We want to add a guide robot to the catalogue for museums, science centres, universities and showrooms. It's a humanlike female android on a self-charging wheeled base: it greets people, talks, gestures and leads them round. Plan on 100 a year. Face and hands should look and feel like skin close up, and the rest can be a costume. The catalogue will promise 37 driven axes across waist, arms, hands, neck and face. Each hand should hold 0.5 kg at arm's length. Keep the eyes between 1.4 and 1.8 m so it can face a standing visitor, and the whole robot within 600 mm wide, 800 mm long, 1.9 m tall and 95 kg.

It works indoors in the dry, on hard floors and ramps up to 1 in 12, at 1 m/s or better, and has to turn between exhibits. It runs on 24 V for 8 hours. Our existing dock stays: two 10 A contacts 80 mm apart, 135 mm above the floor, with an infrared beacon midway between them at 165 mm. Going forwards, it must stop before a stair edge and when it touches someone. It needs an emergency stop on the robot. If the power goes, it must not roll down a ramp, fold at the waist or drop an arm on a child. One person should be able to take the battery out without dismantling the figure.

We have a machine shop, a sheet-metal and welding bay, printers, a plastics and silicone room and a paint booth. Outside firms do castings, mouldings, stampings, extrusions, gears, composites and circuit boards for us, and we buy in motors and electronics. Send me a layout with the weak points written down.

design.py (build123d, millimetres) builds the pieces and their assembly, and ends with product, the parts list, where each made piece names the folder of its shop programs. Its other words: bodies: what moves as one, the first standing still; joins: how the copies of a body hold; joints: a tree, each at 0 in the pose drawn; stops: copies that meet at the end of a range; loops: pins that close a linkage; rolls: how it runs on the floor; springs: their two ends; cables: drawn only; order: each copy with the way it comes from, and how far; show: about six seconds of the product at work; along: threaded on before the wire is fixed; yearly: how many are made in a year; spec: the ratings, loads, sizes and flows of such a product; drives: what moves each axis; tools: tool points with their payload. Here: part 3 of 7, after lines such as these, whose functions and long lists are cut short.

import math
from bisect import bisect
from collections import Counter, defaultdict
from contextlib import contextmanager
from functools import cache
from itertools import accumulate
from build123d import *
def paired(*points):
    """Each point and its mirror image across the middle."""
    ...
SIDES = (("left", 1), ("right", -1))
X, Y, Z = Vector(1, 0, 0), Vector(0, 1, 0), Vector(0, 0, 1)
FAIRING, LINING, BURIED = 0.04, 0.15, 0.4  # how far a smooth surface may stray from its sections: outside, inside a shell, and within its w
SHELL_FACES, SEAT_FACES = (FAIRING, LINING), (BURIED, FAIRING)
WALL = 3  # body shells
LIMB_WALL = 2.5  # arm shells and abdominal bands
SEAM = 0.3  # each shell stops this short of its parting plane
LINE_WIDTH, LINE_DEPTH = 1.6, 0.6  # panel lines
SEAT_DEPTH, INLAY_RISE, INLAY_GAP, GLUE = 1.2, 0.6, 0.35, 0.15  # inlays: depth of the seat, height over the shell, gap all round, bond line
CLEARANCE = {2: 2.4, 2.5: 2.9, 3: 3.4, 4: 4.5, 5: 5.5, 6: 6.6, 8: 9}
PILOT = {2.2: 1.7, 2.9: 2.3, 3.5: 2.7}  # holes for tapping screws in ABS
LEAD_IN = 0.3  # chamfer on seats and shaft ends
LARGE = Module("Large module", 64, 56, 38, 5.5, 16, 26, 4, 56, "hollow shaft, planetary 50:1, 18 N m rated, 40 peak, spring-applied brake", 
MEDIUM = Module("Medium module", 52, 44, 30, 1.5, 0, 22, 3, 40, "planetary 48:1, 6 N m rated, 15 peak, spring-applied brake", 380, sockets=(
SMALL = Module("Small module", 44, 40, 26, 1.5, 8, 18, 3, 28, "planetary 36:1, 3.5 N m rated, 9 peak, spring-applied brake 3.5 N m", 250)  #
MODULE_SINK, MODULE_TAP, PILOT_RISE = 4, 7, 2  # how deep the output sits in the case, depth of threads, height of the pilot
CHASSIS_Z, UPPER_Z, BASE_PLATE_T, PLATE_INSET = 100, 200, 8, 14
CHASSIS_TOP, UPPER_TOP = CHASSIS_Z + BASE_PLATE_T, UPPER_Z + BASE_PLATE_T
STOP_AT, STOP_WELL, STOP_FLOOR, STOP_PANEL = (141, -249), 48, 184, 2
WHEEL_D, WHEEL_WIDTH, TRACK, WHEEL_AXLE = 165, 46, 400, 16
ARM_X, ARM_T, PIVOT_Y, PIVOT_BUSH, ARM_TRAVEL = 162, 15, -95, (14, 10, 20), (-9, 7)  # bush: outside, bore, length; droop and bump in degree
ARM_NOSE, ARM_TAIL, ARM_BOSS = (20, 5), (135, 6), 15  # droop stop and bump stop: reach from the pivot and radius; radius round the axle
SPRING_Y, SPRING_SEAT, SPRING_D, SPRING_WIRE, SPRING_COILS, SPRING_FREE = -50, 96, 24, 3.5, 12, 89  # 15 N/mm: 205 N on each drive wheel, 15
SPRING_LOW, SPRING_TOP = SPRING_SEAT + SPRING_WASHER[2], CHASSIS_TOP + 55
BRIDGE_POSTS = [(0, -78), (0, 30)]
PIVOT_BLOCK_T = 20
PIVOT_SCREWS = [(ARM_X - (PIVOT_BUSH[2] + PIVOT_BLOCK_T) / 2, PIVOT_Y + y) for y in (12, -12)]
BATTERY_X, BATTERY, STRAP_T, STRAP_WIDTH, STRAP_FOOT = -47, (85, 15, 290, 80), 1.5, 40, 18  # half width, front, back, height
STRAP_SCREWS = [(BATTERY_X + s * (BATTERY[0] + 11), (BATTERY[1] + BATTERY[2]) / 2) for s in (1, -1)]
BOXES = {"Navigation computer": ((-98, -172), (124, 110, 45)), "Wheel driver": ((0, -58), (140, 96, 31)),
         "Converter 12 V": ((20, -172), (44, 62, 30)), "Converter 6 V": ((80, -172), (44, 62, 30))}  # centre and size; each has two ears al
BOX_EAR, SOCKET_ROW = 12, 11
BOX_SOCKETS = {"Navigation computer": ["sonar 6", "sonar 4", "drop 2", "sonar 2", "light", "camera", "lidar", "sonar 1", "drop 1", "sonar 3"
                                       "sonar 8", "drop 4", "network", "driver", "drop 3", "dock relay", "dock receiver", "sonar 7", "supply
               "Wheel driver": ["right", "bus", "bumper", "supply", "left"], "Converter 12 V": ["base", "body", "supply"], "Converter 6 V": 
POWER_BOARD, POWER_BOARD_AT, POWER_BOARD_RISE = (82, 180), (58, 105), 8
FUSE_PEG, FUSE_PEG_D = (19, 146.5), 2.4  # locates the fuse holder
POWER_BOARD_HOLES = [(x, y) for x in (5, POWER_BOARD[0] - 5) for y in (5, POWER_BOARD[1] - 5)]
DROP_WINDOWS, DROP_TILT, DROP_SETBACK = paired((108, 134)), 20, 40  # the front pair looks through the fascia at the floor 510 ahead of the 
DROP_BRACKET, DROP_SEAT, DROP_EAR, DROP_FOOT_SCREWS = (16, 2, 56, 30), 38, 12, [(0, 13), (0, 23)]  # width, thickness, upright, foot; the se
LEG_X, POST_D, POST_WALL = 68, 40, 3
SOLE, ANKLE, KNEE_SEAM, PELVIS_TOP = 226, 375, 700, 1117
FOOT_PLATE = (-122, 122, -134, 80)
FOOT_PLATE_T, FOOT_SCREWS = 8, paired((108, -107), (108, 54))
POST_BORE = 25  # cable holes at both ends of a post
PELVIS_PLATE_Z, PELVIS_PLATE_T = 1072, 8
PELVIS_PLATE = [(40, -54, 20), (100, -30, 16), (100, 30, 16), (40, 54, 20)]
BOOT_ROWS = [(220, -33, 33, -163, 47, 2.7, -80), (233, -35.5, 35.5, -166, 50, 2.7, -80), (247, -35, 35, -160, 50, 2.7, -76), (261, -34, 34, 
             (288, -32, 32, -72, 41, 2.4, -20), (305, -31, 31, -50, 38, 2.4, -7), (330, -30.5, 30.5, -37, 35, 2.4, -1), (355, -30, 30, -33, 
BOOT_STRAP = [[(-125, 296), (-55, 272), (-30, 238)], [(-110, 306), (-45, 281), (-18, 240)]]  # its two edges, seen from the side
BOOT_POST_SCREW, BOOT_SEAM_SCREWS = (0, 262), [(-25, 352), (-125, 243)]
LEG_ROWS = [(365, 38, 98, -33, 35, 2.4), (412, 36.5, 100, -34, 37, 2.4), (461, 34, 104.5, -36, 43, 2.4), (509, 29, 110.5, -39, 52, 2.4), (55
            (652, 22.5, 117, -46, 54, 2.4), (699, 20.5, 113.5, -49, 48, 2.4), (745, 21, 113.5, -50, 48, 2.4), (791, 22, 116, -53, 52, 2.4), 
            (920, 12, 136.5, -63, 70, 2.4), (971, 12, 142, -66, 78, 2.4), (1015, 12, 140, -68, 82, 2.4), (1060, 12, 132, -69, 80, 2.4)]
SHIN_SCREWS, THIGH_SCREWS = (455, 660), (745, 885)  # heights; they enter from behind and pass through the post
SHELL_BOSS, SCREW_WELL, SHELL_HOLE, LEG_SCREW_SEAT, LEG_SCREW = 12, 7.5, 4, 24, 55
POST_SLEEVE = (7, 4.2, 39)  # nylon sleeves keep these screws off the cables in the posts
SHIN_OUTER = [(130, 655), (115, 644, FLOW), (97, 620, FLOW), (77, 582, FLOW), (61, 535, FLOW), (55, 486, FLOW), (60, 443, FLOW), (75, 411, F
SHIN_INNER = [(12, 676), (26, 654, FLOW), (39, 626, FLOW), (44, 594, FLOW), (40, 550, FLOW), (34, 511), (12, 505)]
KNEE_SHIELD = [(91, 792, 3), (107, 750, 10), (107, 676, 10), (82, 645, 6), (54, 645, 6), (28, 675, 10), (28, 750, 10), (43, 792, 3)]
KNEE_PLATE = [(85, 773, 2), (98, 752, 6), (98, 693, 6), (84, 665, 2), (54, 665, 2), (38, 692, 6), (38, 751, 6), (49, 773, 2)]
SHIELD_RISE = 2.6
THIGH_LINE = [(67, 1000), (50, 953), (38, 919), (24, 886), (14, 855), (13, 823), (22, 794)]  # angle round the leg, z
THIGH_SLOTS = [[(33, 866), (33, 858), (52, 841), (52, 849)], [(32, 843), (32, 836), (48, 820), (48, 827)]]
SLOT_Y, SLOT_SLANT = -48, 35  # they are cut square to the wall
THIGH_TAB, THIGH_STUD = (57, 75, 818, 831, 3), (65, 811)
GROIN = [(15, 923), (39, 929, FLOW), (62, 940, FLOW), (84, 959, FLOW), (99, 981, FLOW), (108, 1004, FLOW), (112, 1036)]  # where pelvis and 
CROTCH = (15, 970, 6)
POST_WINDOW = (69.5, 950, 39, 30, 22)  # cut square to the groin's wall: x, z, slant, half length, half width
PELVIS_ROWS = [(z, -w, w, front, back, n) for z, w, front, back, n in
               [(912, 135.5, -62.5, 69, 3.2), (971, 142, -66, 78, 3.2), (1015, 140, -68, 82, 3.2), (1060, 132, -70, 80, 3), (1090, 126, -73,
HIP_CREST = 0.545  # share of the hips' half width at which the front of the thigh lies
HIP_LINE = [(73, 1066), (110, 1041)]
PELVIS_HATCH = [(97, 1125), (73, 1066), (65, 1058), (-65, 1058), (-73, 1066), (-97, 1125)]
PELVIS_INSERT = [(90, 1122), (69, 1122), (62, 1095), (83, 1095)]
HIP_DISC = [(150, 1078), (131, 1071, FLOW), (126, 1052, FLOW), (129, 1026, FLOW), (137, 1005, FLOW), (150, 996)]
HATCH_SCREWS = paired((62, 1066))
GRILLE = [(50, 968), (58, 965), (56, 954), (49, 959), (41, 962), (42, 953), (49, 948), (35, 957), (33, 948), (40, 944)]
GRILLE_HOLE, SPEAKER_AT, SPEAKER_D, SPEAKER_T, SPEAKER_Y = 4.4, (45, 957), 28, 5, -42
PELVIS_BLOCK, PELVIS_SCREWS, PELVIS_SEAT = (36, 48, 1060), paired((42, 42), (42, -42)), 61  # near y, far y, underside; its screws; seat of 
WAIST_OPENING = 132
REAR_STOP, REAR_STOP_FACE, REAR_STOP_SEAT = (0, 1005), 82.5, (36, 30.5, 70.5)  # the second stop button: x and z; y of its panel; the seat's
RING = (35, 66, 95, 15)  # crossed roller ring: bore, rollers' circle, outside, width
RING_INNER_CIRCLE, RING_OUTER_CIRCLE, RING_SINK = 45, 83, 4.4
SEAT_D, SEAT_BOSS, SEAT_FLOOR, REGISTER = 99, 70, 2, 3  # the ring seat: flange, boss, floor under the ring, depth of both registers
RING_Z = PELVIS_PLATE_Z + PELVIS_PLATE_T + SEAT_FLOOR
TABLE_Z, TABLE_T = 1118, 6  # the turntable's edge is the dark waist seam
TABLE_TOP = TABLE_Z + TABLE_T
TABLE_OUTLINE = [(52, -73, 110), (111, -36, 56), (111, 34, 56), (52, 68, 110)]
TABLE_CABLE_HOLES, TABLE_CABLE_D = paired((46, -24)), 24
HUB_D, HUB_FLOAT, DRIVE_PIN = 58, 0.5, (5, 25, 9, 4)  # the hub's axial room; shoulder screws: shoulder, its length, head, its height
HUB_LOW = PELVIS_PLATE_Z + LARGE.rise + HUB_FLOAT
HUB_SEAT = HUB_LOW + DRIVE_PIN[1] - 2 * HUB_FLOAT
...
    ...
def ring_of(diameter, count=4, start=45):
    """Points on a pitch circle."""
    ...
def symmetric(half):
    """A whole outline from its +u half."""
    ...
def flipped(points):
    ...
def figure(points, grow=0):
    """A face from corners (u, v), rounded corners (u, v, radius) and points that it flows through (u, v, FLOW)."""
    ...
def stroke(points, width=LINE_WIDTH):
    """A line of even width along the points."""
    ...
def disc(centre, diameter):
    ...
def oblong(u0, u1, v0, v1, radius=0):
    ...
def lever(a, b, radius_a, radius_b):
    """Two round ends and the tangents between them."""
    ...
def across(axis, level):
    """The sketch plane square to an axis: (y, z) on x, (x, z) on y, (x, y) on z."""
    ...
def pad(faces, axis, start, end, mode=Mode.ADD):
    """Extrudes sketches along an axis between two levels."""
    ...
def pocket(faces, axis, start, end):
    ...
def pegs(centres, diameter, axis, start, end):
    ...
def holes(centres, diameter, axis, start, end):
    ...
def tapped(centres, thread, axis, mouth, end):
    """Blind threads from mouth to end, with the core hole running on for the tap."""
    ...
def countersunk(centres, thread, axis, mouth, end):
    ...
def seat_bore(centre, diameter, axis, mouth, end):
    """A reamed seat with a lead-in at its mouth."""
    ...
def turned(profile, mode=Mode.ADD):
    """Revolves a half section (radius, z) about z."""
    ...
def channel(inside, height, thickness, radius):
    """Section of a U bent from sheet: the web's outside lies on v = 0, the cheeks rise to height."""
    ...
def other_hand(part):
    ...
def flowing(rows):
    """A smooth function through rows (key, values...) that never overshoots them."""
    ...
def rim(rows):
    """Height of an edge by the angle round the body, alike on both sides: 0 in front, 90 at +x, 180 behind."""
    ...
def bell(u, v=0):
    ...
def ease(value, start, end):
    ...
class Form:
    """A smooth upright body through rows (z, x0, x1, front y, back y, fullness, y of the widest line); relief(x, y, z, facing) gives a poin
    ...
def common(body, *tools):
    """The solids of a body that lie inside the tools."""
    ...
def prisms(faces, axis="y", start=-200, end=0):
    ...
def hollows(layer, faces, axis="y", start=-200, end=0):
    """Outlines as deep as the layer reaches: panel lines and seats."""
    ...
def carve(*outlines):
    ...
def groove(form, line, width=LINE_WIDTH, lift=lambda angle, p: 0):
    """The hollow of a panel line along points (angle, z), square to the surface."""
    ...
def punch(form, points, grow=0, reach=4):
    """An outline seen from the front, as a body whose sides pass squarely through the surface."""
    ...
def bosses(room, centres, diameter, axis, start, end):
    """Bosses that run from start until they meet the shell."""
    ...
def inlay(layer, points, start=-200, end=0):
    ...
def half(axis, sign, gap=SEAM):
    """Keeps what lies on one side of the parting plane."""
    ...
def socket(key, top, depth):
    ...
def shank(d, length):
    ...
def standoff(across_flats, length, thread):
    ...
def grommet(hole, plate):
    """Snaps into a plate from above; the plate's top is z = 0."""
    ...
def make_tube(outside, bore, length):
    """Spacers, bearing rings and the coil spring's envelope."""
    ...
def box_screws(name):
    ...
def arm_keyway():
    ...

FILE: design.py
@cache
def wheel_arm_blank():
    """The tail meets the chassis on a bump, the nose at full droop."""
    axle = WHEEL_D / 2

    def stop(reach, radius, angle):
        return PIVOT_Y + reach, axle + (CHASSIS_Z - radius - axle - reach * sin(angle)) / cos(angle)

    nose, tail = stop(-ARM_NOSE[0], ARM_NOSE[1], ARM_TRAVEL[0]), stop(*ARM_TAIL, ARM_TRAVEL[1])
    with BuildPart() as arm:
        pad([lever((PIVOT_Y, axle), (0, axle), 12, ARM_BOSS - 2), disc((0, axle), 2 * ARM_BOSS), lever((PIVOT_Y, axle), nose, 11.5, ARM_NOSE[1]), lever((0, axle - 5), tail, 9, ARM_TAIL[1]),
             oblong(SPRING_Y - SPRING_D / 2, SPRING_Y + SPRING_D / 2, axle, SPRING_SEAT)], "x", -ARM_T / 2, ARM_T / 2)
        seat_bore((PIVOT_Y, axle), PIVOT_BUSH[0], "x", ARM_T / 2, -ARM_T / 2)
        holes([(0, axle)], WHEEL_AXLE, "x", -ARM_T, ARM_T)
        holes([(0, SPRING_Y)], 8, "z", 0, SPRING_SEAT)
    return arm.part


@cache
def make_wheel_arm():
    with BuildPart() as arm:
        add(wheel_arm_blank())
        pocket(arm_keyway(), "x", -ARM_T, ARM_T)
    return arm.part


@cache
def make_spring_bridge():
    top = SPRING_TOP + BASE_PLATE_T
    with BuildPart() as bridge:
        pad(lever(*BRIDGE_POSTS, SPRING_D / 2, SPRING_D / 2), "z", SPRING_TOP, top)
        holes(BRIDGE_POSTS, CLEARANCE[6], "z", SPRING_TOP, top)
        holes([(0, SPRING_Y)], 8, "z", SPRING_TOP, top)
    return bridge.part


@cache
def make_pivot_bush():
    outside, bore, length = PIVOT_BUSH
    return make_tube(outside + 0.02, bore + 0.04, length - 0.2)


@cache
def make_pivot_block():
    axle, half_t = WHEEL_D / 2, PIVOT_BLOCK_T / 2
    with BuildPart() as block:
        pad(figure([(-19, CHASSIS_Z), (-19, axle - 12, 10), (19, axle - 12, 10), (19, CHASSIS_Z)]), "x", -half_t, half_t)
        holes([(0, axle)], 8, "x", -half_t, half_t)
        tapped([(0, y - PIVOT_Y) for _, y in PIVOT_SCREWS], 6, "z", CHASSIS_Z, CHASSIS_Z - 15)
    return block.part


@cache
def make_pivot_screw():
    """ISO 7379, 10 x 20, M8; its shoulder seats on z = 0."""
    with BuildPart() as screw:
        turned([(0, -13), (3.25, -13), (4, -12.25), (4, -2.8), (3.1, -2.8), (3.1, 0), (5, 0), (5, 20), (8, 20), (8, 26.4), (7.4, 27), (0, 27)])
        socket(5, 27, 4.2)
    return screw.part


def make_wheel_spring():
    return make_tube(SPRING_D, SPRING_D - 2 * SPRING_WIRE, SPRING_TOP - SPRING_LOW)


def battery_socket(k, out=-7.5):
    """The power socket and the enable socket lie in the side next to the door."""
    width, _, back, height = BATTERY
    return BATTERY_X + width + out, back - 18 - 26 * k, CHASSIS_TOP + height - 20


def make_battery():
    width, front, back, height = BATTERY
    with BuildPart() as pack:
        pad(oblong(BATTERY_X - width, BATTERY_X + width, CHASSIS_TOP, CHASSIS_TOP + height, 4), "y", front, back)
        for x, y, z in (battery_socket(k, 0) for k in (0, 1)):
            pocket(oblong(y - 10, y + 10, z - 5, z + 5), "x", x - 8, x)
    return pack.part


def make_battery_strap():
    (width, front, back, height), t = BATTERY, STRAP_T
    low, top, wall = CHASSIS_TOP, CHASSIS_TOP + height, width + 0.3
    with BuildPart() as strap:
        pad(Pos(BATTERY_X, 0) * figure(symmetric([(wall + t, top + t, 2 * t), (wall + t, low + t, t), (width + STRAP_FOOT, low + t), (width + STRAP_FOOT, low), (wall, low, 2 * t), (wall, top, t)])), "y",
            (front + back - STRAP_WIDTH) / 2, (front + back + STRAP_WIDTH) / 2)
        holes(STRAP_SCREWS, CLEARANCE[5], "z", low, low + t)
    return strap.part


def socket_places(name):
    """One keyed socket for each lead, in rows from the front."""
    (x, y), (width, depth, _) = BOXES[name]
    count = min(len(BOX_SOCKETS[name]), SOCKET_ROW)
    return {lead: (x + (width - 4) * ((k % count + 0.5) / count - 0.5), y + 9 - depth / 2 + 12 * (k // count)) for k, lead in enumerate(BOX_SOCKETS[name])}


def cased_unit(name):
    """A finned metal case with two ears, and its sockets on top."""
    (x, y), (width, depth, height) = BOXES[name]
    top, sockets = CHASSIS_TOP + height, socket_places(name).values()
    with BuildPart() as box:
        pad(oblong(x - width / 2, x + width / 2, y - depth / 2, y + depth / 2, 3), "z", CHASSIS_TOP, top)
        pad(oblong(x - 12, x + 12, y - depth / 2 - BOX_EAR, y + depth / 2 + BOX_EAR, 3), "z", CHASSIS_TOP, CHASSIS_TOP + 2)
        pocket([oblong(x + u - 2, x + u + 2, max(v for _, v in sockets) + 10, y + depth / 2) for u in range(6 - width // 2, width // 2 - 4, 8)], "z", top - 6, top)
        pocket([oblong(u - 4, u + 4, v - 4, v + 4) for u, v in sockets], "z", top - 6, top)
        holes(box_screws(name), CLEARANCE[4], "z", CHASSIS_TOP, top)
    return box.part


def make_navigation_computer():
    return cased_unit("Navigation computer")


def make_wheel_driver():
    return cased_unit("Wheel driver")


def make_converter_12_v():
    return cased_unit("Converter 12 V")


def make_converter_6_v():
    return cased_unit("Converter 6 V")


@cache
def make_drop_sensor():
    with BuildPart() as sensor:
        pad(oblong(-8, 8, -7, 7, 1.5), "z", -14, 0)
        pad(lever(*paired((DROP_EAR, 0)), 4, 4), "z", -2, 0)
        holes(paired((DROP_EAR, 0)), CLEARANCE[3], "z", -2, 0)
        holes(paired((4, 0)), 5, "z", -14, -13)
    return sensor.part


def drop_seat():
    """The sensor's place on its bracket."""
    up = Vector(0, -sin(DROP_TILT), cos(DROP_TILT))
    return Plane(up * DROP_SEAT, x_dir=up, z_dir=(0, cos(DROP_TILT), sin(DROP_TILT)))


@cache
def make_sensor_bracket():
    width, t, upright, foot = DROP_BRACKET
    tip, knee = Vector(-sin(DROP_TILT), cos(DROP_TILT)) * upright, t * (1 - sin(DROP_TILT)) / cos(DROP_TILT)
    with BuildPart() as bracket:
        pad(figure([(foot, 0), (foot, t), (knee, t, t), (tip.X + t * cos(DROP_TILT), tip.Y + t * sin(DROP_TILT)), (tip.X, tip.Y), (0, 0, 2 * t)]), "x", -width / 2, width / 2)
        holes(DROP_FOOT_SCREWS, CLEARANCE[3], "z", 0, t)
        extrude([drop_seat() * disc(c, 3) for c in paired((DROP_EAR, 0))], t, mode=Mode.SUBTRACT)
    return bracket.part


def make_power_board():
    with BuildPart() as board:
        pad(oblong(0, POWER_BOARD[0], 0, POWER_BOARD[1]), "z", 0, 1.6)
        holes(POWER_BOARD_HOLES, 3.2, "z", 0, 1.6)
        holes([FUSE_PEG], FUSE_PEG_D, "z", 0, 1.6)
    return board.part


# ---------------------------------------------------------------- legs and pelvis
BOOT, LEG = Form(BOOT_ROWS), Form(LEG_ROWS)
PELVIS_ROW = flowing(PELVIS_ROWS)


def pelvis_relief(x, y, z, facing):
    """Below the hips the section follows the two thighs, and dips between them."""
    _, width, front, back, _ = PELVIS_ROW(z)
    out = min(max(abs(x) / width - HIP_CREST, 0) / (1 - HIP_CREST), 1)
    thigh = (front if facing > 0 else back) * (1 - out ** 2.4) ** (1 / 2.4)
    share = ease(z, 1115, 1040) * ease(abs(facing), 0.05, 0.4)
    return (y + (thigh - y) * share) * (1 - 0.42 * bell(x / 36) * ease(z, 1020, 915) + 0.07 * bell(x / 70, (z - 1045) / 50) * (facing > 0))


PELVIS = Form(PELVIS_ROWS, pelvis_relief)


def make_foot_plate():
    with BuildPart() as plate:
        pad(oblong(*FOOT_PLATE, 14), "z", SOLE - FOOT_PLATE_T, SOLE)
        holes(paired((LEG_X, 0)), POST_BORE, "z", SOLE - FOOT_PLATE_T, SOLE)
        countersunk(FOOT_SCREWS, 6, "z", SOLE, SOLE - FOOT_PLATE_T)
    return plate.part


@cache
def make_leg_post():
    with BuildPart() as post:
        pegs([(0, 0)], POST_D, "z", SOLE, PELVIS_PLATE_Z)
        holes([(0, 0)], POST_D - 2 * POST_WALL, "z", SOLE, PELVIS_PLATE_Z)
        holes([(0, z) for z in SHIN_SCREWS + THIGH_SCREWS], POST_SLEEVE[0] + 0.1, "y", -POST_D, POST_D)
        holes([BOOT_POST_SCREW], POST_SLEEVE[0] + 0.1, "x", -POST_D, POST_D)
    return post.part


def make_pelvis_plate():
    low, top = PELVIS_PLATE_Z, PELVIS_PLATE_Z + PELVIS_PLATE_T
    with BuildPart() as plate:
        pad(figure(symmetric(PELVIS_PLATE)), "z", low, top)
        holes(paired((LEG_X, 0)), POST_BORE, "z", low, top)
        holes([(0, 0)], SEAT_BOSS + 1, "z", low, top)
        holes(ring_of(RING_OUTER_CIRCLE, 4, 45), 4, "z", low, top)
        holes(PELVIS_SCREWS, 4, "z", low, top)
    return plate.part


def round_post(x):
    holes([(x, 0)], POST_D + 0.35, "z", SOLE - 5, PELVIS_PLATE_Z)


@cache
def boot_blank():
    core = BOOT.core(SOLE - 3, ANKLE + 3, -WALL / 2, (48, 24))
    with BuildPart() as boot:
        add(BOOT.wall(SOLE - 2, ANKLE + 2, 0, -WALL, (-12, 192), (44, 30), SHELL_FACES))
        carve(BOOT.wall(SOLE, ANKLE, 2, -LINE_DEPTH, (-20, 200), (44, 30), SEAT_FACES), [stroke(edge) for edge in BOOT_STRAP], "x", -5, 60)
        bosses(core, [BOOT_POST_SCREW], SHELL_BOSS, "x", 10, 60)
        bosses(core, BOOT_SEAM_SCREWS, 9, "x", -1, 60)
        pad(oblong(-200, 100, SOLE + SEAM, ANKLE - SEAM), "x", 0, 60, Mode.INTERSECT)
        round_post(0)
    return boot.part


@cache
def boot_half(sign):
    """Half of a boot, about its post; the screws enter the outer half."""
    with BuildPart() as boot:
        add(boot_blank())
        if sign > 0:
            holes([BOOT_POST_SCREW], SHELL_HOLE, "x", 0, 60)
            holes([BOOT_POST_SCREW], SCREW_WELL, "x", LEG_SCREW_SEAT, 60)
            holes(BOOT_SEAM_SCREWS, 3.2, "x", 0, 60)
            holes(BOOT_SEAM_SCREWS, 6, "x", 4, 60)
        else:
            holes([BOOT_POST_SCREW], PILOT[3.5], "x", 0, LEG_SCREW - LEG_SCREW_SEAT + 1)
            holes(BOOT_SEAM_SCREWS[:1], PILOT[2.9], "x", 0, 60)
            holes(BOOT_SEAM_SCREWS[1:], PILOT[2.9], "x", 0, 10)
    return boot.part


def make_left_outer_boot():
    return boot_half(1)


def make_left_inner_boot():
    return other_hand(boot_half(-1))


def make_right_outer_boot():
    return other_hand(boot_half(1))


def make_right_inner_boot():
    return boot_half(-1)


@cache
def leg_layer(low, high, outer, inner, arc, within=(FAIRING, FAIRING)):
    return LEG.wall(low, high, outer, inner, arc, (44, 36), within)


def leg_bosses(heights, low, high, sign):
    """Saddles that sit on the post: the screw's head in the rear one, its thread in the front one."""
    centres = [(LEG_X, z) for z in heights]
    bosses(LEG.core(low, high, -WALL / 2), centres, SHELL_BOSS, "y", sign * 10, sign * 100)
    round_post(LEG_X)
    if sign > 0:
        holes(centres, SHELL_HOLE, "y", 0, 100)
        holes(centres, SCREW_WELL, "y", LEG_SCREW_SEAT, 100)
    else:
        holes(centres, PILOT[3.5], "y", 0, LEG_SCREW_SEAT - LEG_SCREW - 1)


def leg_arc(sign, more=0):
    return (90 * sign - 6 - more, 90 * sign + 186 + more)


@cache
def shin(sign):
    with BuildPart() as shell:
        add(leg_layer(ANKLE - 3, KNEE_SEAM + 3, 0, -WALL, leg_arc(sign), SHELL_FACES))
        carve(leg_layer(ANKLE, KNEE_SEAM, 2, -SEAT_DEPTH, leg_arc(sign, 4), SEAT_FACES), [figure(SHIN_OUTER), figure(SHIN_INNER)], "y", -100, 100)
        pad(oblong(0, 200, ANKLE + SEAM, KNEE_SEAM - SEAM), "y", sign * SEAM, sign * 100, Mode.INTERSECT)
        leg_bosses(SHIN_SCREWS, ANKLE, KNEE_SEAM, sign)
    return shell.part


@cache
def thigh(sign):
    top = GROIN[-1][1]
    with BuildPart() as shell:
        add(leg_layer(KNEE_SEAM - 3, top + 4, 0, -WALL, leg_arc(sign), SHELL_FACES))
        if sign < 0:
            add(groove(LEG, THIGH_LINE), mode=Mode.SUBTRACT)
        pad(figure([(0, KNEE_SEAM), (0, GROIN[0][1]), *GROIN, (200, top), (200, KNEE_SEAM)], -SEAM), "y", sign * SEAM, sign * 100, Mode.INTERSECT)
        carve(leg_layer(980, top + 8, 2, -SEAT_DEPTH, (30, 150), SEAT_FACES), [figure(HIP_DISC)], "y", -100, 100)
        if sign < 0:
            add(common(leg_layer(780, 860, 1.5, -1, (-60, 60)), Compound(prisms([oblong(*THIGH_TAB), disc(THIGH_STUD, 8)]))))
            extrude([across("y", SLOT_Y) * figure(slot) for slot in THIGH_SLOTS], 12, dir=(sin(SLOT_SLANT), cos(SLOT_SLANT), 0), both=True, mode=Mode.SUBTRACT)
        leg_bosses(THIGH_SCREWS, KNEE_SEAM, top, sign)
    return shell.part


def make_left_shin_front():
    return shin(-1)


def make_left_shin_back():
    return shin(1)


def make_left_thigh_front():
    return thigh(-1)


def make_left_thigh_back():
    return thigh(1)


@cache
def make_left_outer_shin_panel():
    return inlay(leg_layer(ANKLE, KNEE_SEAM, INLAY_RISE, GLUE - SEAT_DEPTH, (-40, 220)), SHIN_OUTER, -100, -SEAM)


@cache
def make_left_calf_panel():
    return inlay(leg_layer(ANKLE, KNEE_SEAM, INLAY_RISE, GLUE - SEAT_DEPTH, (-40, 220)), SHIN_OUTER, SEAM, 100)


@cache
def make_left_inner_shin_panel():
    return inlay(leg_layer(ANKLE, KNEE_SEAM, INLAY_RISE, GLUE - SEAT_DEPTH, (-170, -10)), SHIN_INNER, -100, 100)


@cache
def make_left_knee_shield():
    with BuildPart() as shield:
        add(leg_layer(630, 805, SHIELD_RISE, GLUE, (-80, 80)))
        add(punch(LEG, KNEE_SHIELD, -1), mode=Mode.INTERSECT)
        add(punch(LEG, KNEE_PLATE), mode=Mode.SUBTRACT)
    return shield.part


@cache
def make_left_knee_plate():
    with BuildPart() as plate:
        add(leg_layer(630, 805, SHIELD_RISE - 0.6, 1.5 * GLUE, (-80, 80)))
        add(punch(LEG, KNEE_PLATE, -INLAY_GAP), mode=Mode.INTERSECT)
    return plate.part


@cache
def make_left_hip_disc():
    return inlay(PELVIS.wall(985, 1090, INLAY_RISE + 0.6, 0.6 + GLUE - SEAT_DEPTH, (40, 140), (28, 14)), HIP_DISC, -100, 100)

@cache
def make_left_pelvis_insert():
    with BuildPart() as insert:
        add(inlay(PELVIS.wall(1085, 1123, INLAY_RISE, GLUE - SEAT_DEPTH, (15, 70), (14, 8)), PELVIS_INSERT))
        pocket(oblong(0, 200, PELVIS_TOP, 1200), "y", -100, 0)
    return insert.part


@cache
def pelvis_hollow():
    """Both halves in one: closed along the groin, with a lid that the waist turns in."""
    low = PELVIS_ROWS[0][0] + 2
    outline = symmetric([CROTCH, *GROIN, (200, GROIN[-1][1]), (200, PELVIS_TOP + SEAM)])
    with BuildPart() as room:
        add(PELVIS.lump(low, PELVIS_TOP + 4, -WALL, (72, 18), LINING))
        pad(figure(outline, -SEAM - WALL), "y", -120, 120, Mode.INTERSECT)
    with BuildPart() as shell:
        add(PELVIS.lump(low, PELVIS_TOP + 4, 0, (96, 24)))
        for s, seat in ((1, HIP_DISC), (-1, flipped(HIP_DISC))):
            carve(PELVIS.wall(985, 1090, 2, 0.6 - SEAT_DEPTH, (s * 90 - 50, s * 90 + 50), (28, 14), SEAT_FACES), [figure(seat)], "y", -100, 100)
        pad(figure(outline, -SEAM), "y", -120, 120, Mode.INTERSECT)
        add(room.part, mode=Mode.SUBTRACT)
        x, z, slant, length, width = POST_WINDOW
        with BuildSketch(*(Plane((s * x, 0, z), x_dir=Y, z_dir=(-s * sin(slant), 0, cos(slant))) for _, s in SIDES)):
            Ellipse(width, length)
        extrude(amount=10, both=True, mode=Mode.SUBTRACT)
        holes([(0, 0)], WAIST_OPENING, "z", PELVIS_TOP - 6, PELVIS_TOP + 1)
    return shell.part


def pelvis_half(sign):
    add(pelvis_hollow())
    half("y", sign)
    bosses(PELVIS.core(1040, 1095, -WALL / 2), HATCH_SCREWS, 11, "y", sign * PELVIS_BLOCK[1], sign * 120)
    holes(HATCH_SCREWS, CLEARANCE[4], "y", 0, sign * 120)
    holes(HATCH_SCREWS, 8, "y", sign * PELVIS_SEAT, sign * 120)


def make_pelvis_front():
    with BuildPart() as shell:
        pelvis_half(-1)
        carve(PELVIS.wall(1030, 1123, 2, -LINE_DEPTH, (-80, 80), (48, 12), SEAT_FACES), [stroke(PELVIS_HATCH), stroke(HIP_LINE), stroke(flipped(HIP_LINE))])
        carve(PELVIS.wall(1085, 1123, 2, -SEAT_DEPTH, (-70, 70), (40, 8), SEAT_FACES), [figure(PELVIS_INSERT), figure(flipped(PELVIS_INSERT))])
        bosses(PELVIS.core(925, 990, -WALL / 2, (72, 8)), paired(SPEAKER_AT), SPEAKER_D + 2, "y", -100, SPEAKER_Y)
        holes(paired(*GRILLE), GRILLE_HOLE, "y", -100, SPEAKER_Y + 1)
    return shell.part


def make_pelvis_back():
    with BuildPart() as shell:
        pelvis_half(1)
        outside, bore, root = REAR_STOP_SEAT
        pegs([REAR_STOP], outside, "y", root, REAR_STOP_FACE)
        holes([REAR_STOP], bore, "y", root - 9, REAR_STOP_FACE - STOP_PANEL)
        holes([REAR_STOP], 22.3, "y", root, REAR_STOP_FACE + 1)
    return shell.part


@cache
def make_pelvis_block():
    """Hangs under the pelvis plate, and takes the screws of one pelvis shell."""
    near, far, low = PELVIS_BLOCK
    with BuildPart() as block:
        pad(oblong(-74, 74, near, far), "z", low, PELVIS_PLATE_Z)
        holes([c for c in PELVIS_SCREWS if c[1] > 0], CLEARANCE[4], "z", low, PELVIS_PLATE_Z)
        holes(HATCH_SCREWS, 4, "y", near, far)
    return block.part


@cache
def make_speaker():
    with BuildPart() as speaker:
        turned([(0, 1.5), (SPEAKER_D / 2 - 2, 0.6), (SPEAKER_D / 2 - 2, 0), (SPEAKER_D / 2, 0), (SPEAKER_D / 2, 2.4), (7, 3.4), (7, SPEAKER_T), (0, SPEAKER_T)])
    return speaker.part


def make_right_shin_front():
    return other_hand(make_left_shin_front())


def make_right_shin_back():
    return other_hand(make_left_shin_back())


def make_right_thigh_front():
    return other_hand(make_left_thigh_front())


def make_right_thigh_back():
    return other_hand(make_left_thigh_back())


def make_right_outer_shin_panel():
    return other_hand(make_left_outer_shin_panel())


def make_right_calf_panel():
    return other_hand(make_left_calf_panel())


def make_right_inner_shin_panel():
    return other_hand(make_left_inner_shin_panel())


def make_right_knee_shield():
    return other_hand(make_left_knee_shield())


def make_right_knee_plate():
    return other_hand(make_left_knee_plate())


def make_right_hip_disc():
    return other_hand(make_left_hip_disc())


def make_right_pelvis_insert():
    return other_hand(make_left_pelvis_insert())


# ---------------------------------------------------------------- waist
def ring_section(r0, r1, track):
    """One ring of the crossed roller bearing; the rollers are drawn as a ridge on the inner ring."""
    width, roll = RING[3], 4.2
    vee = [(track, width / 2 - roll), (track + roll, width / 2), (track, width / 2 + roll)]
    return [(r0, 0), (r1, 0), *vee, (r1, width), (r0, width)]


def make_ring_bearing_inner():
    with BuildPart() as ring:
        turned(ring_section(RING[0] / 2, RING[1] / 2 - 0.25, RING[1] / 2 - 0.25))
        holes(ring_of(RING_INNER_CIRCLE, 8), 4, "z", 0, RING[3])
    return ring.part


def make_ring_bearing_outer():
    with BuildPart() as ring:
        turned(ring_section(RING[2] / 2, RING[1] / 2 + 0.25, RING[1] / 2 + 0.25))
        chamfer(ring.edges().filter_by(GeomType.CIRCLE).group_by(SortBy.RADIUS)[-1], 0.6)
        holes(ring_of(RING_OUTER_CIRCLE, 8), CLEARANCE[4], "z", 0, RING[3])
        holes(ring_of(RING_OUTER_CIRCLE, 8), 8, "z", RING[3] - RING_SINK, RING[3])
    return ring.part


def make_ring_seat():
    """Its two registers hold the bearing's outer ring and the yaw module's case on one axis."""
    under, low, top = PELVIS_PLATE_Z + PELVIS_PLATE_T, PELVIS_PLATE_Z - REGISTER, RING_Z + REGISTER
    ring, case, bore, relief = RING[2] / 2 + 0.02, LARGE.d / 2 + 0.02, LARGE.flange / 2 + 1, RING[1] / 2 + 0.5
    with BuildPart() as seat:
        turned([(bore, PELVIS_PLATE_Z), (case, PELVIS_PLATE_Z), (case, low + LEAD_IN), (case + LEAD_IN, low), (SEAT_BOSS / 2, low), (SEAT_BOSS / 2, under), (SEAT_D / 2, under), (SEAT_D / 2, top),
                (ring + LEAD_IN, top), (ring, top - LEAD_IN), (ring, RING_Z), (relief, RING_Z), (relief, RING_Z - 1), (bore, RING_Z - 1)])
        countersunk(ring_of(LARGE.case_circle), 3, "z", RING_Z - 1, PELVIS_PLATE_Z)
        holes(ring_of(RING_OUTER_CIRCLE), CLEARANCE[4], "z", under, RING_Z)
    return seat.part


@cache
def make_drive_pin():
    """Shoulder screw 5 x 25, M4; its shoulder seats on z = 0."""
    d, length, head, height = DRIVE_PIN
    with BuildPart() as screw:
        turned([*shank(4, 6), (d / 2 - 0.01, 0), (d / 2 - 0.01, length), (head / 2, length), (head / 2, length + height), (0, length + height)])
        socket(2.5, length + height, 2.5)
    return screw.part


def make_waist_hub():
    """Bolted to the bearing's inner ring alone. The yaw module turns it by four pins that slide in it, and so carries no weight."""
    low, collar, stem = HUB_LOW, RING_Z + RING[3], RING[0] / 2 - 0.02
    with BuildPart() as hub:
        turned([(0, low), (stem - 0.5, low), (stem, low + 0.5), (stem, collar), (HUB_D / 2 - 0.5, collar), (HUB_D / 2, collar + 0.5), (HUB_D / 2, TABLE_Z - 0.5),
                (HUB_D / 2 - 0.5, TABLE_Z), (0, TABLE_Z)])
        holes([(0, 0)], LARGE.pilot + 1, "z", low, low + PILOT_RISE)
        holes(ring_of(RING_INNER_CIRCLE), CLEARANCE[4], "z", low, TABLE_Z)
        holes(ring_of(LARGE.circle, 4, 0), DRIVE_PIN[0] + 0.03, "z", low, TABLE_Z)
        holes(ring_of(LARGE.circle, 4, 0), DRIVE_PIN[2] + 1, "z", HUB_SEAT, TABLE_Z)
    return hub.part


def make_turntable():
    with BuildPart() as table:
        pad(figure(symmetric(TABLE_OUTLINE)), "z", TABLE_Z, TABLE_TOP)
        holes(TABLE_CABLE_HOLES, TABLE_CABLE_D, "z", TABLE_Z, TABLE_TOP)
        for centre in FORK_DOWELS:
            seat_bore(centre, FORK_DOWEL[0] - PRESS, "z", TABLE_TOP, TABLE_Z)
        holes(WAIST_RAMS, CLEARANCE[5], "z", TABLE_Z, TABLE_TOP)
        holes(FORK_SCREWS, 5, "z", TABLE_Z, TABLE_TOP)
        holes(BAND_POSTS, 4, "z", TABLE_Z, TABLE_TOP)
        countersunk(ring_of(RING_INNER_CIRCLE), 4, "z", TABLE_TOP, TABLE_Z)
    return table.part


def make_turntable_grommet():
    return grommet(TABLE_CABLE_D, TABLE_T)


def cheek(half_width, axis_height):
    """The side of a fork: straight from the web, round about its pin."""
    return figure([(-half_width, 0), (half_width, 0), (half_width, axis_height + half_width, half_width), (-half_width, axis_height + half_width, half_width)])


@cache
def make_waist_fork():
    with BuildPart() as fork:
        pad(figure(channel(FORK_INSIDE, FORK_HEIGHT + FORK_WIDTH, FORK_T, FORK_BEND)), "y", -FORK_WIDTH / 2, FORK_WIDTH / 2)
        pad(figure(symmetric([(FORK_WIDTH / 2, 0), (FORK_WIDTH / 2, FORK_TAPER), (FORK_EYE, FORK_HEIGHT), (FORK_EYE, FORK_HEIGHT + FORK_EYE, FORK_EYE)])), "x", -40, 40, Mode.INTERSECT)
        holes([(0, FORK_HEIGHT)], BUSH_D, "x", -40, 40)
        holes(FORK_SCREWS, CLEARANCE[5], "z", 0, FORK_T)
        holes(FORK_DOWELS, FORK_DOWEL[0] + 0.1, "z", 0, FORK_T)
    return fork.part


def make_fork_washer():
    return make_tube(*FORK_WASHER)


@cache
def make_trunnion_bush():
    with BuildPart() as bush:
        turned([(TRUNNION / 2 + 0.02, -BUSH_FLANGE), (7.5, -BUSH_FLANGE), (7.5, 0), (BUSH_D / 2 + 0.01, 0), (BUSH_D / 2 + 0.01, FORK_T - LEAD_IN),
                (BUSH_D / 2 - LEAD_IN, FORK_T), (TRUNNION / 2 + LEAD_IN, FORK_T), (TRUNNION / 2 + 0.02, FORK_T - LEAD_IN)])
    return bush.part


def make_cross_shim():
    return make_tube(*CROSS_SHIM)


def make_waist_cross():
    reach, arm = FORK_INSIDE / 2 - BUSH_FLANGE - CROSS_SHIM[2] - 0.05, CROSS_ARM / 2
    with BuildPart() as cross:
        pad(figure(symmetric([(arm, -reach), (arm, -arm, 5.5), (reach, -arm), (reach, arm), (arm, arm, 5.5), (arm, reach)])), "z", -arm, arm)
        for axis in "xy":
            for s in (-1, 1):
                seat_bore((0, 0), TRUNNION - PRESS, axis, s * reach, s * (FORK_INSIDE / 2 + FORK_T - TRUNNION_LENGTH))
    return cross.part


def make_spine():
    with BuildPart() as spine:
        pad(figure(symmetric(SPINE)), "y", -SPINE_HALF, SPINE_HALF)
        holes([FAN_AT], FAN_SIZE - 3, "y", -SPINE_HALF, SPINE_HALF)
        holes(CHEST_SCREWS, CLEARANCE[4], "y", -SPINE_HALF, SPINE_HALF)
        tapped(COMPUTER_SCREWS, 4, "y", -SPINE_HALF, -1.5)
        tapped(FAN_SCREWS, 3, "y", SPINE_HALF, 4.5)
        tapped(FORK_SCREWS, 5, "z", SPINE[0][1], SPINE[0][1] + 13)
        for v, u in FORK_DOWELS:
            seat_bore((u, v), FORK_DOWEL[0] - PRESS, "z", SPINE[0][1], SPINE[0][1] + FORK_DOWEL[1] - FORK_T)
        tapped(BEAM_SCREWS, 5, "z", BEAM_Z, BEAM_Z - 13)
    return spine.part


def make_shoulder_beam():
    rise, outside = SHOULDER_Z - BEAM_Z, BEAM_INSIDE / 2 + BEAM_T
    with BuildPart() as beam:
        pad(figure(channel(BEAM_INSIDE, rise + BEAM_HALF, BEAM_T, BEAM_T)), "y", -BEAM_HALF, BEAM_HALF)
        pad(cheek(BEAM_HALF, rise), "x", -120, 120, Mode.INTERSECT)
        pad(figure(symmetric([(72, BEAM_HALF), (61, 62, 8)])), "z", 0, BEAM_T)
        holes([(0, rise)], LARGE.flange + 2, "x", -120, 120)
        for s in (-1, 1):
            countersunk([(y, rise + z) for y, z in ring_of(LARGE.case_circle)], 3, "x", s * outside, s * BEAM_INSIDE / 2)
        holes(BEAM_SCREWS + WAIST_RAMS, CLEARANCE[5], "z", 0, BEAM_T)
        holes([(x, NECK_Y + y) for x, y in ring_of(SMALL.case_circle)], CLEARANCE[3], "z", 0, BEAM_T)
        holes(BEAM_CABLE_HOLES, BEAM_CABLE_D, "z", 0, BEAM_T)
        holes(BODY_BOARD_SCREWS, 3, "z", 0, BEAM_T)
    return beam.part


def bare_board(size, centres, hole):
    with BuildPart() as board:
        pad(oblong(0, size[0], 0, size[1]), "z", 0, 1.6)
        holes(centres, hole, "z", 0, 1.6)
    return board.part


def make_body_board():
    return bare_board(BODY_BOARD, BODY_BOARD_HOLES, 3.2)


def make_beam_grommet():
    return grommet(BEAM_CABLE_D, BEAM_T)


def make_dialogue_computer():
    """Its fins face the fan."""
    width, low, top, depth = COMPUTER
    with BuildPart() as box:
        pad(oblong(-width, width, low, top, 4), "y", COMPUTER_BACK - depth, COMPUTER_BACK)
        pocket([oblong(x - 2, x + 2, low - 1, top + 1) for x in range(-30, 31, 6)], "y", COMPUTER_BACK - 12, COMPUTER_BACK)
        pocket([oblong(x - 6, x + 6, z - 6, z + 6) for x, z in COMPUTER_SOCKETS.values()], "y", COMPUTER_SOCKET_Y - 4, COMPUTER_SOCKET_Y + 4)
        holes(COMPUTER_SCREWS, CLEARANCE[4], "y", -100, 0)
    return box.part


def make_fan():
    (x, z), size = FAN_AT, FAN_SIZE / 2
    with BuildPart() as fan:
        pad(oblong(x - size, x + size, z - size, z + size, 3), "y", SPINE_HALF, SPINE_HALF + FAN_T)
        holes([FAN_AT], FAN_SIZE - 3, "y", SPINE_HALF, SPINE_HALF + FAN_T)
        pegs([FAN_AT], 20, "y", SPINE_HALF + 1, SPINE_HALF + FAN_T)
        pad([oblong(x - 19, x + 19, z - 1.5, z + 1.5), oblong(x - 1.5, x + 1.5, z - 19, z + 19)], "y", SPINE_HALF + FAN_T - 2, SPINE_HALF + FAN_T)
        holes([(x + u, z + v) for u in (-16, 16) for v in (-16, 16)], CLEARANCE[3], "y", 0, 40)
    return fan.part


ABDOMEN = Form(ABDOMEN_ROWS)
BAND_RIMS, BAND_FLARE = [rim(edge) for edge in BAND_EDGES], flowing(BAND_LIP)
LIP_ROWS = [(k / 24) ** 1.4 for k in range(25)]


@cache
def band_layer(k, outer, inner, beyond=0, arc=(-180, 180), lining=False, within=(FAIRING, FAIRING)):
    """Each band flares to a lip at its lower edge, which laps over the band below. The lining does not follow the lip's bead."""
    low, high = BAND_RIMS[k], BAND_RIMS[k + 1]
    lift = lambda more, inside: lambda angle, p: BAND_FLARE(p[2] - low(angle))[inside] + more
    return ABDOMEN.wall(lambda a: low(a) - beyond, lambda a: high(a) + BAND_LAP + beyond, lift(outer, False), lift(inner, lining), arc, (min((arc[1] - arc[0]) // 2, 144), LIP_ROWS), within)


def band_trim(k):
    return symmetric(BAND_TRIMS[k])


def band(k):
    low, top = BAND_STACK[k:k + 2]
    with BuildPart() as ring:
        add(band_layer(k, 0, -LIMB_WALL, lining=True, within=SHELL_FACES))
        seats = hollows(band_layer(k, 2, -SEAT_DEPTH, 1, (-54, 54), within=SEAT_FACES), [figure(band_trim(k)), *(disc(c, 4) for c in paired(BAND_DOTS[k]))] + [figure(symmetric(BELLY_PANEL))] * (k == 2))
        lines = [groove(ABDOMEN, line, lift=lambda angle, p: BAND_FLARE(p[2] - BAND_RIMS[k](angle))[0]) for line in (BAND_LINES[k], flipped(BAND_LINES[k]))]
        add(seats + lines, mode=Mode.SUBTRACT)
        pegs(BAND_POSTS, 10, "z", low, top)
        webs = prisms([stroke([(x, y), (1.8 * x, 2 * y)], 4) for x, y in BAND_POSTS], "z", low + (12, 2, 1)[k], top - (14, 14, 0)[k])
        add(common(ABDOMEN.core(low - 2, top + 2, lambda a, p: BAND_FLARE(p[2] - BAND_RIMS[k](60))[1] - LIMB_WALL / 2), Compound(webs)))
        holes(BAND_POSTS, CLEARANCE[4], "z", low, top)
    return ring.part


@cache
def make_band_rod():
    with BuildPart() as rod:
        pegs([(0, 0)], 4, "z", -BAND_ROD, 0)
    return rod.part


def make_band_nut():
    return standoff(7, 3.2, 4)


def make_lower_band():
    return band(0)


def make_middle_band():
    return band(1)


def make_upper_band():
    return band(2)


def band_inlay(k, outline):
    return inlay(band_layer(k, INLAY_RISE, GLUE - SEAT_DEPTH, 0, (-54, 54)), outline)


def make_lower_band_trim():
    return band_inlay(0, band_trim(0))


def make_middle_band_trim():
    return band_inlay(1, band_trim(1))


def make_upper_band_trim():
    return band_inlay(2, band_trim(2))


def make_belly_panel():
    return band_inlay(2, symmetric(BELLY_PANEL))


# ---------------------------------------------------------------- chest
def chest_relief(x, y, z, facing):
    centre, level, across_, below, above, height = BUST
    mounds = sum(max(1 - ((x - s * centre) / (across_ + 6)) ** 2 - ((z - level) / (above if z > level else below)) ** 2, 0) ** 2 for s in (-1, 1))
    return y - height * mounds * ease(facing, 0, 0.6) - 4 * bell(x / 16) * ease(facing, 0, -0.8) * ease(z, 1445, 1400)


CHEST, CHEST_RIM, YOKE_RIM = Form(CHEST_ROWS, chest_relief), rim(CHEST_EDGE), rim(YOKE_EDGE)
CHEST_INLAYS = {"breast": (1325, 1420, (-69, 69), symmetric(BREAST_PLATE)), "sternum": (1296, 1354, (-21, 21), symmetric(STERNUM)),  # the patch that each is cut from, and its outline
                "left vent": (1410, 1452, (3, 69), CHEST_VENT), "right vent": (1410, 1452, (-69, -3), flipped(CHEST_VENT))}
CHEST_SHARES = [(k / 72) ** 1.35 for k in range(73)]


def shell_arc(sign):
    return (90 * sign - 4, 90 * sign + 184)


@cache
def chest_layer(low, high, outer, inner, arc, within=(FAIRING, FAIRING)):
    return CHEST.wall(low, high, outer, inner, arc, (int(arc[1] - arc[0]) * 2 // 3, 30), within)


@cache
def chest_core():
    return CHEST.core(1280, 1370, -WALL / 2, (96, 12))


def chest_half(sign, sunk=()):
    bead = lambda angle, p: 3 * bell((p[2] - CHEST_RIM(angle) - 4) / 5)
    flare = lambda angle, p: 1.6 * bell((p[2] - CHEST_RIM(angle)) / 10) - WALL
    add(CHEST.wall(CHEST_RIM, YOKE_RIM, bead, flare, shell_arc(sign), (94, CHEST_SHARES), (3 * FAIRING, 2 * LINING)))
    if sunk:
        add(sunk, mode=Mode.SUBTRACT)
    half("y", sign)
    holes([(0, SHOULDER_Z)], SHOULDER_HOLE, "x", -130, 130)
    bosses(chest_core(), CHEST_SCREWS, SHELL_BOSS, "y", sign * SPINE_HALF, sign * 130)


def make_chest_shell():
    seats = [seat for low, high, arc, outline in CHEST_INLAYS.values() for seat in common(chest_layer(low, high, 2, -CHEST_SEAT_DEPTH, arc, SEAT_FACES), punch(CHEST, outline))]
    lines = hollows(chest_layer(1244, 1310, 2, -LINE_DEPTH, (-45, 45), (BURIED, LINING)), [stroke(symmetric(CHEST_LINE[::-1]))])
    badges = hollows(chest_layer(1400, 1444, 2, -LINE_DEPTH, (-15, 15), (BURIED, LINING)), [figure(badge) for badge in CHEST_BADGES])
    slashes = [groove(CHEST, line, SLASH_WIDTH) for line in (SIDE_SLASH, flipped(SIDE_SLASH))]
    with BuildPart() as shell:
        chest_half(-1, seats + lines + badges + slashes)
        bosses(CHEST.core(1405, 1440, -WALL / 2), MIC_SCREWS, 7, "y", -130, MIC_BAR[3])
        pocket([disc(c, 3) for c in paired(*VENT_HOLES)] + [disc(c, 2.5) for c in MICROPHONES], "y", -130, 0)
        holes(MIC_SCREWS, PILOT[2.2], "y", MIC_BAR[3], MIC_BAR[3] - 7)
        holes(CHEST_SCREWS, PILOT[3.5], "y", 0, CHEST_SEAT - 52)
    return shell.part


def make_back_shell():
    with BuildPart() as shell:
        chest_half(1)
        bore, outside = (Pos(FAN_AT) * oblong(-size, size, -size, size, 2) for size in (FAN_SIZE / 2 + 0.5, FAN_SIZE / 2 + 0.5 + DUCT_WALL))
        add(common(chest_core(), *prisms((outside - bore).face(), "y", SPINE_HALF + FAN_T - 2, 130)))
        pocket([oblong(*vent) for vent in BACK_VENTS], "y", 50, 130)
        holes(CHEST_SCREWS, SHELL_HOLE, "y", 0, 130)
        holes(CHEST_SCREWS, SCREW_WELL, "y", CHEST_SEAT, 130)
    return shell.part


def chest_inlay(name):
    low, high, arc, outline = CHEST_INLAYS[name]
    with BuildPart() as plate:
        add(chest_layer(low, high, CHEST_INLAY_RISE, GLUE - CHEST_SEAT_DEPTH, arc))
        add(punch(CHEST, outline, -CHEST_INLAY_GAP), mode=Mode.INTERSECT)
    return plate.part


def make_breast_plate():
    return chest_inlay("breast")


def make_sternum_inlay():
    return chest_inlay("sternum")


@cache
def make_left_chest_vent():
    with BuildPart() as vent:
        add(chest_inlay("left vent"))
        holes(VENT_HOLES, 3, "y", -130, 0)
    return vent.part


@cache
def make_left_collar_insert():
    return inlay(chest_layer(1444, 1484, INLAY_RISE, GLUE - SEAT_DEPTH, (3, 63)), COLLAR_INSERT)


def yoke_half(sign):
    add(CHEST.wall(lambda angle: YOKE_RIM(angle) + 1.5 * GLUE, COLLAR_TOP, 0, -WALL, shell_arc(sign), (78, 44), SHELL_FACES))
    half("y", sign)
    holes([(0, SHOULDER_Z)], SHOULDER_HOLE, "x", -130, 130)


def make_yoke_front():
    with BuildPart() as yoke:
        yoke_half(-1)
        pocket(figure(symmetric(COLLAR_NOTCH)), "y", -130, 0)
        carve(chest_layer(1440, 1490, 2, -SEAT_DEPTH, (-66, 66), SEAT_FACES), [figure(COLLAR_INSERT), figure(flipped(COLLAR_INSERT))])
    return yoke.part


def make_yoke_back():
    with BuildPart() as yoke:
        yoke_half(1)
    return yoke.part


def make_microphone_array():
    width, low, top, y = MIC_BAR
    with BuildPart() as bar:
        pad(oblong(-width, width, low, top, 2), "y", y, y + 1.6)
        pegs(MICROPHONES, 6, "y", y - 3, y)
        pad(oblong(-12, 12, low + 2, top - 2), "y", y + 1.6, y + 5)
        holes(MIC_SCREWS, 2.5, "y", y, y + 1.6)
    return bar.part


# ---------------------------------------------------------------- neck
def make_neck_plate():
    """About the neck's axis."""
    studs = [(x, y - NECK_Y) for x, y in NECK_RAMS]
    with BuildPart() as plate:
        pad(figure(symmetric([(20, -15, 10), (20, 25, 7)])), "z", 0, NECK_PLATE_T)
        holes([(0, 0)], SMALL.pilot, "z", 0, NECK_PLATE_T)
        countersunk(ring_of(SMALL.circle, 4, 0), 3, "z", NECK_PLATE_T, 0)
        holes(NECK_POST_SCREWS, 3, "z", 0, NECK_PLATE_T)
        countersunk(studs, 3, "z", 0, NECK_PLATE_T)
    return plate.part


def make_neck_post():
    """About the cross joint."""
    foot, gap = NECK_PLATE_Z + NECK_PLATE_T - NECK_Z, NECK_CROSS + 0.1
    with BuildPart() as post:
        pad(figure(symmetric([(19, foot), (19, foot + NECK_FOOT), (4.5, foot + NECK_FOOT, 1.6), (4.5, -28, 12), (NECK_CHEEK, -18, 6), (NECK_CHEEK, 5), (gap, 5), (gap, -13, 3.5)])), "y", -5, 5)
        holes(NECK_POST_SCREWS, CLEARANCE[3], "z", foot, foot + NECK_FOOT)
        for s in (-1, 1):
            seat_bore((0, 0), NECK_PIN - PRESS, "x", s * NECK_CHEEK, 0)
    return post.part


def make_neck_cross():
    with BuildPart() as cross:
        pad(oblong(-NECK_CROSS, NECK_CROSS, -NECK_CROSS, NECK_CROSS, 3), "z", -4, 4)
        for axis in "xy":
            holes([(0, 0)], NECK_PIN + 0.03, axis, -10, 10)
    return cross.part


def make_head_fork():
    top, gap = HEAD_BASE_Z - NECK_Z, NECK_CROSS + 0.1
    with BuildPart() as fork:
        pad(figure(symmetric([(NECK_CHEEK, top), (NECK_CHEEK, -5), (gap, -5), (gap, top - 5, 3.2)])), "x", -5, 5)
        for s in (-1, 1):
            seat_bore((0, 0), NECK_PIN - PRESS, "y", s * NECK_CHEEK, 0)
        holes([(0, -3.5), (0, 3.5)], 3, "z", top - 6, top)
    return fork.part


def make_right_chest_vent():
    return other_hand(make_left_chest_vent())


def make_right_collar_insert():
    return other_hand(make_left_collar_insert())


# ---------------------------------------------------------------- arms
@cache
def make_shoulder_link():
    """From the pitch module's output round to the back of the roll module."""
    inside, back = LINK_X + LINK_T, ROLL_BACK + LINK_T
    with BuildPart() as link:
        pad(figure([(LINK_X, 0), (inside, 0), (inside, ROLL_BACK, LINK_BEND), (0, ROLL_BACK), (0, back), (LINK_X, back, LINK_BEND + LINK_T)]), "z", -LINK_HALF, LINK_HALF)
        pad(disc((0, 0), 2 * LINK_HALF) - oblong(0, 40, -40, 40), "x", LINK_X, inside)
        pad(disc((0, 0), LINK_DISC) - oblong(-40, -20, -40, 40), "y", ROLL_BACK, back)
        seat_bore((0, 0), LARGE.pilot, "x", LINK_X, inside)
        holes(ring_of(LARGE.circle), CLEARANCE[4], "x", LINK_X, inside)
        countersunk(ring_of(MEDIUM.case_circle), 3, "y", back, ROLL_BACK)
        holes([(0, 0)], 4, "y", ROLL_BACK, back)
        holes([CAP_SCREW, (0, -CAP_SCREW[1])], 3, "y", ROLL_BACK, back)
    return link.part


@cache
def make_roll_fork():
    front, back, width, low = ROLL_FORK
    with BuildPart() as fork:
        pad(figure([((front + back) / 2 + y, low + z, *r) for y, z, *r in channel(back - front, width - low, LINK_T, LINK_T)]), "x", -width, width)
        pad(Pos(0, low) * cheek(width, -low), "y", -40, 40, Mode.INTERSECT)
        holes(ring_of(MEDIUM.circle, 4, 0), CLEARANCE[3], "y", front - LINK_T, front)
        seat_bore((0, 0), IDLER_SEAT, "y", back + LINK_T, back)
        holes([DELTOID_SCREW], 3, "y", -40, 40)
        holes(ring_of(SMALL.case_circle), CLEARANCE[3], "z", low, low + LINK_T)
    return fork.part


def make_idler_bearing_inner():
    return make_tube(8.2, IDLER[0], IDLER[2])


def make_idler_bearing_outer():
    return make_tube(IDLER[1], 8.4, IDLER[2])


@cache
def make_idler_sleeve():
    r = IDLER[0] / 2
    with BuildPart() as sleeve:
        turned([(2.1, 0), (4, 0), (4, 1), (r, 1), (r, IDLER[2] + 0.7), (r - 0.3, IDLER[2] + 1), (2.1, IDLER[2] + 1)])
    return sleeve.part

@cache
def make_left_shoulder_cap():
    """A barrel over the roll module, which runs on into the chest; the deltoid plates close its ends."""
    (flange, inner, outer, hem), width, link, room = CAP_FLANGE, ROLL_FORK[2] + 1, ROLL_BACK + LINK_T, MEDIUM.d / 2 + 0.3
    with BuildPart() as cap:
        for y, r, neck in CAP_ROWS:
            with BuildSketch(across("y", y)):
                with BuildLine():
                    crown = CenterArc((0, 0), r, math.degrees(math.asin(CAP_SKIRT / r)), 120)
                    Polyline(crown @ 1, (inner, neck), (inner, hem), (0, hem), (0, CAP_SKIRT), crown @ 0)
                make_face()
        loft()
        pad(disc((0, 0), flange) - oblong(-40, 40, -40, hem), "x", inner, outer)
        pocket(disc((0, 0), 2 * flange) - disc((0, 0), flange), "x", inner, outer + CAP_RELIEF)
        pocket(lever((0, 0), (0, -40), room, room), "y", -40, link)  # it slips on from above
        pocket(oblong(-40, 0, -40, LINK_HALF + 0.3), "y", -LINK_HALF - 0.3, link)
        pocket([lever((0, 0), end, width, width) for end in ((0, -40), (30, -30), (40 * cos(ARM_SPREAD), 40 * sin(ARM_SPREAD)))], "y", link, 40)  # the fork's cheek swings here
        countersunk([CAP_SCREW], 3, "y", CAP_ROWS[-1][0], link)
    return cap.part


DELTOID, UPPER_ARM, FOREARM = Form(DELTOID_ROWS), Form(UPPER_ARM_ROWS), Form(FOREARM_ROWS)


def deltoid_half(sign):
    """It rises over the fork's cheek as a dome about the roll axis."""
    edge, cheek_face = rim(DELTOID_EDGE), ROLL_FORK[sign > 0] + sign * LINK_T
    add(DELTOID.wall(lambda angle: edge(angle - 90), DELTOID_ROWS[-1][0], lambda angle, p: DELTOID_RISE * ease(p[2], 4, -25), -LIMB_WALL, (90 * sign - 10, 90 * sign + 190), (80, 56), SHELL_FACES))
    half("y", sign, DELTOID_SEAM / 2)
    pocket(figure(DELTOID_WINDOW), "y", CAP_ROWS[0][0] - CAP_GAP, CAP_ROWS[-1][0] + CAP_GAP)
    bosses(DELTOID.core(-50, -25, -1), [DELTOID_SCREW], 10, "y", cheek_face, sign * 50)
    holes([DELTOID_SCREW], 6.2, "y", cheek_face + sign * DELTOID_SEAT, sign * 50)
    holes([DELTOID_SCREW], CLEARANCE[3], "y", 0, sign * 50)


@cache
def make_left_deltoid_front():
    with BuildPart() as plate:
        deltoid_half(-1)
    return plate.part
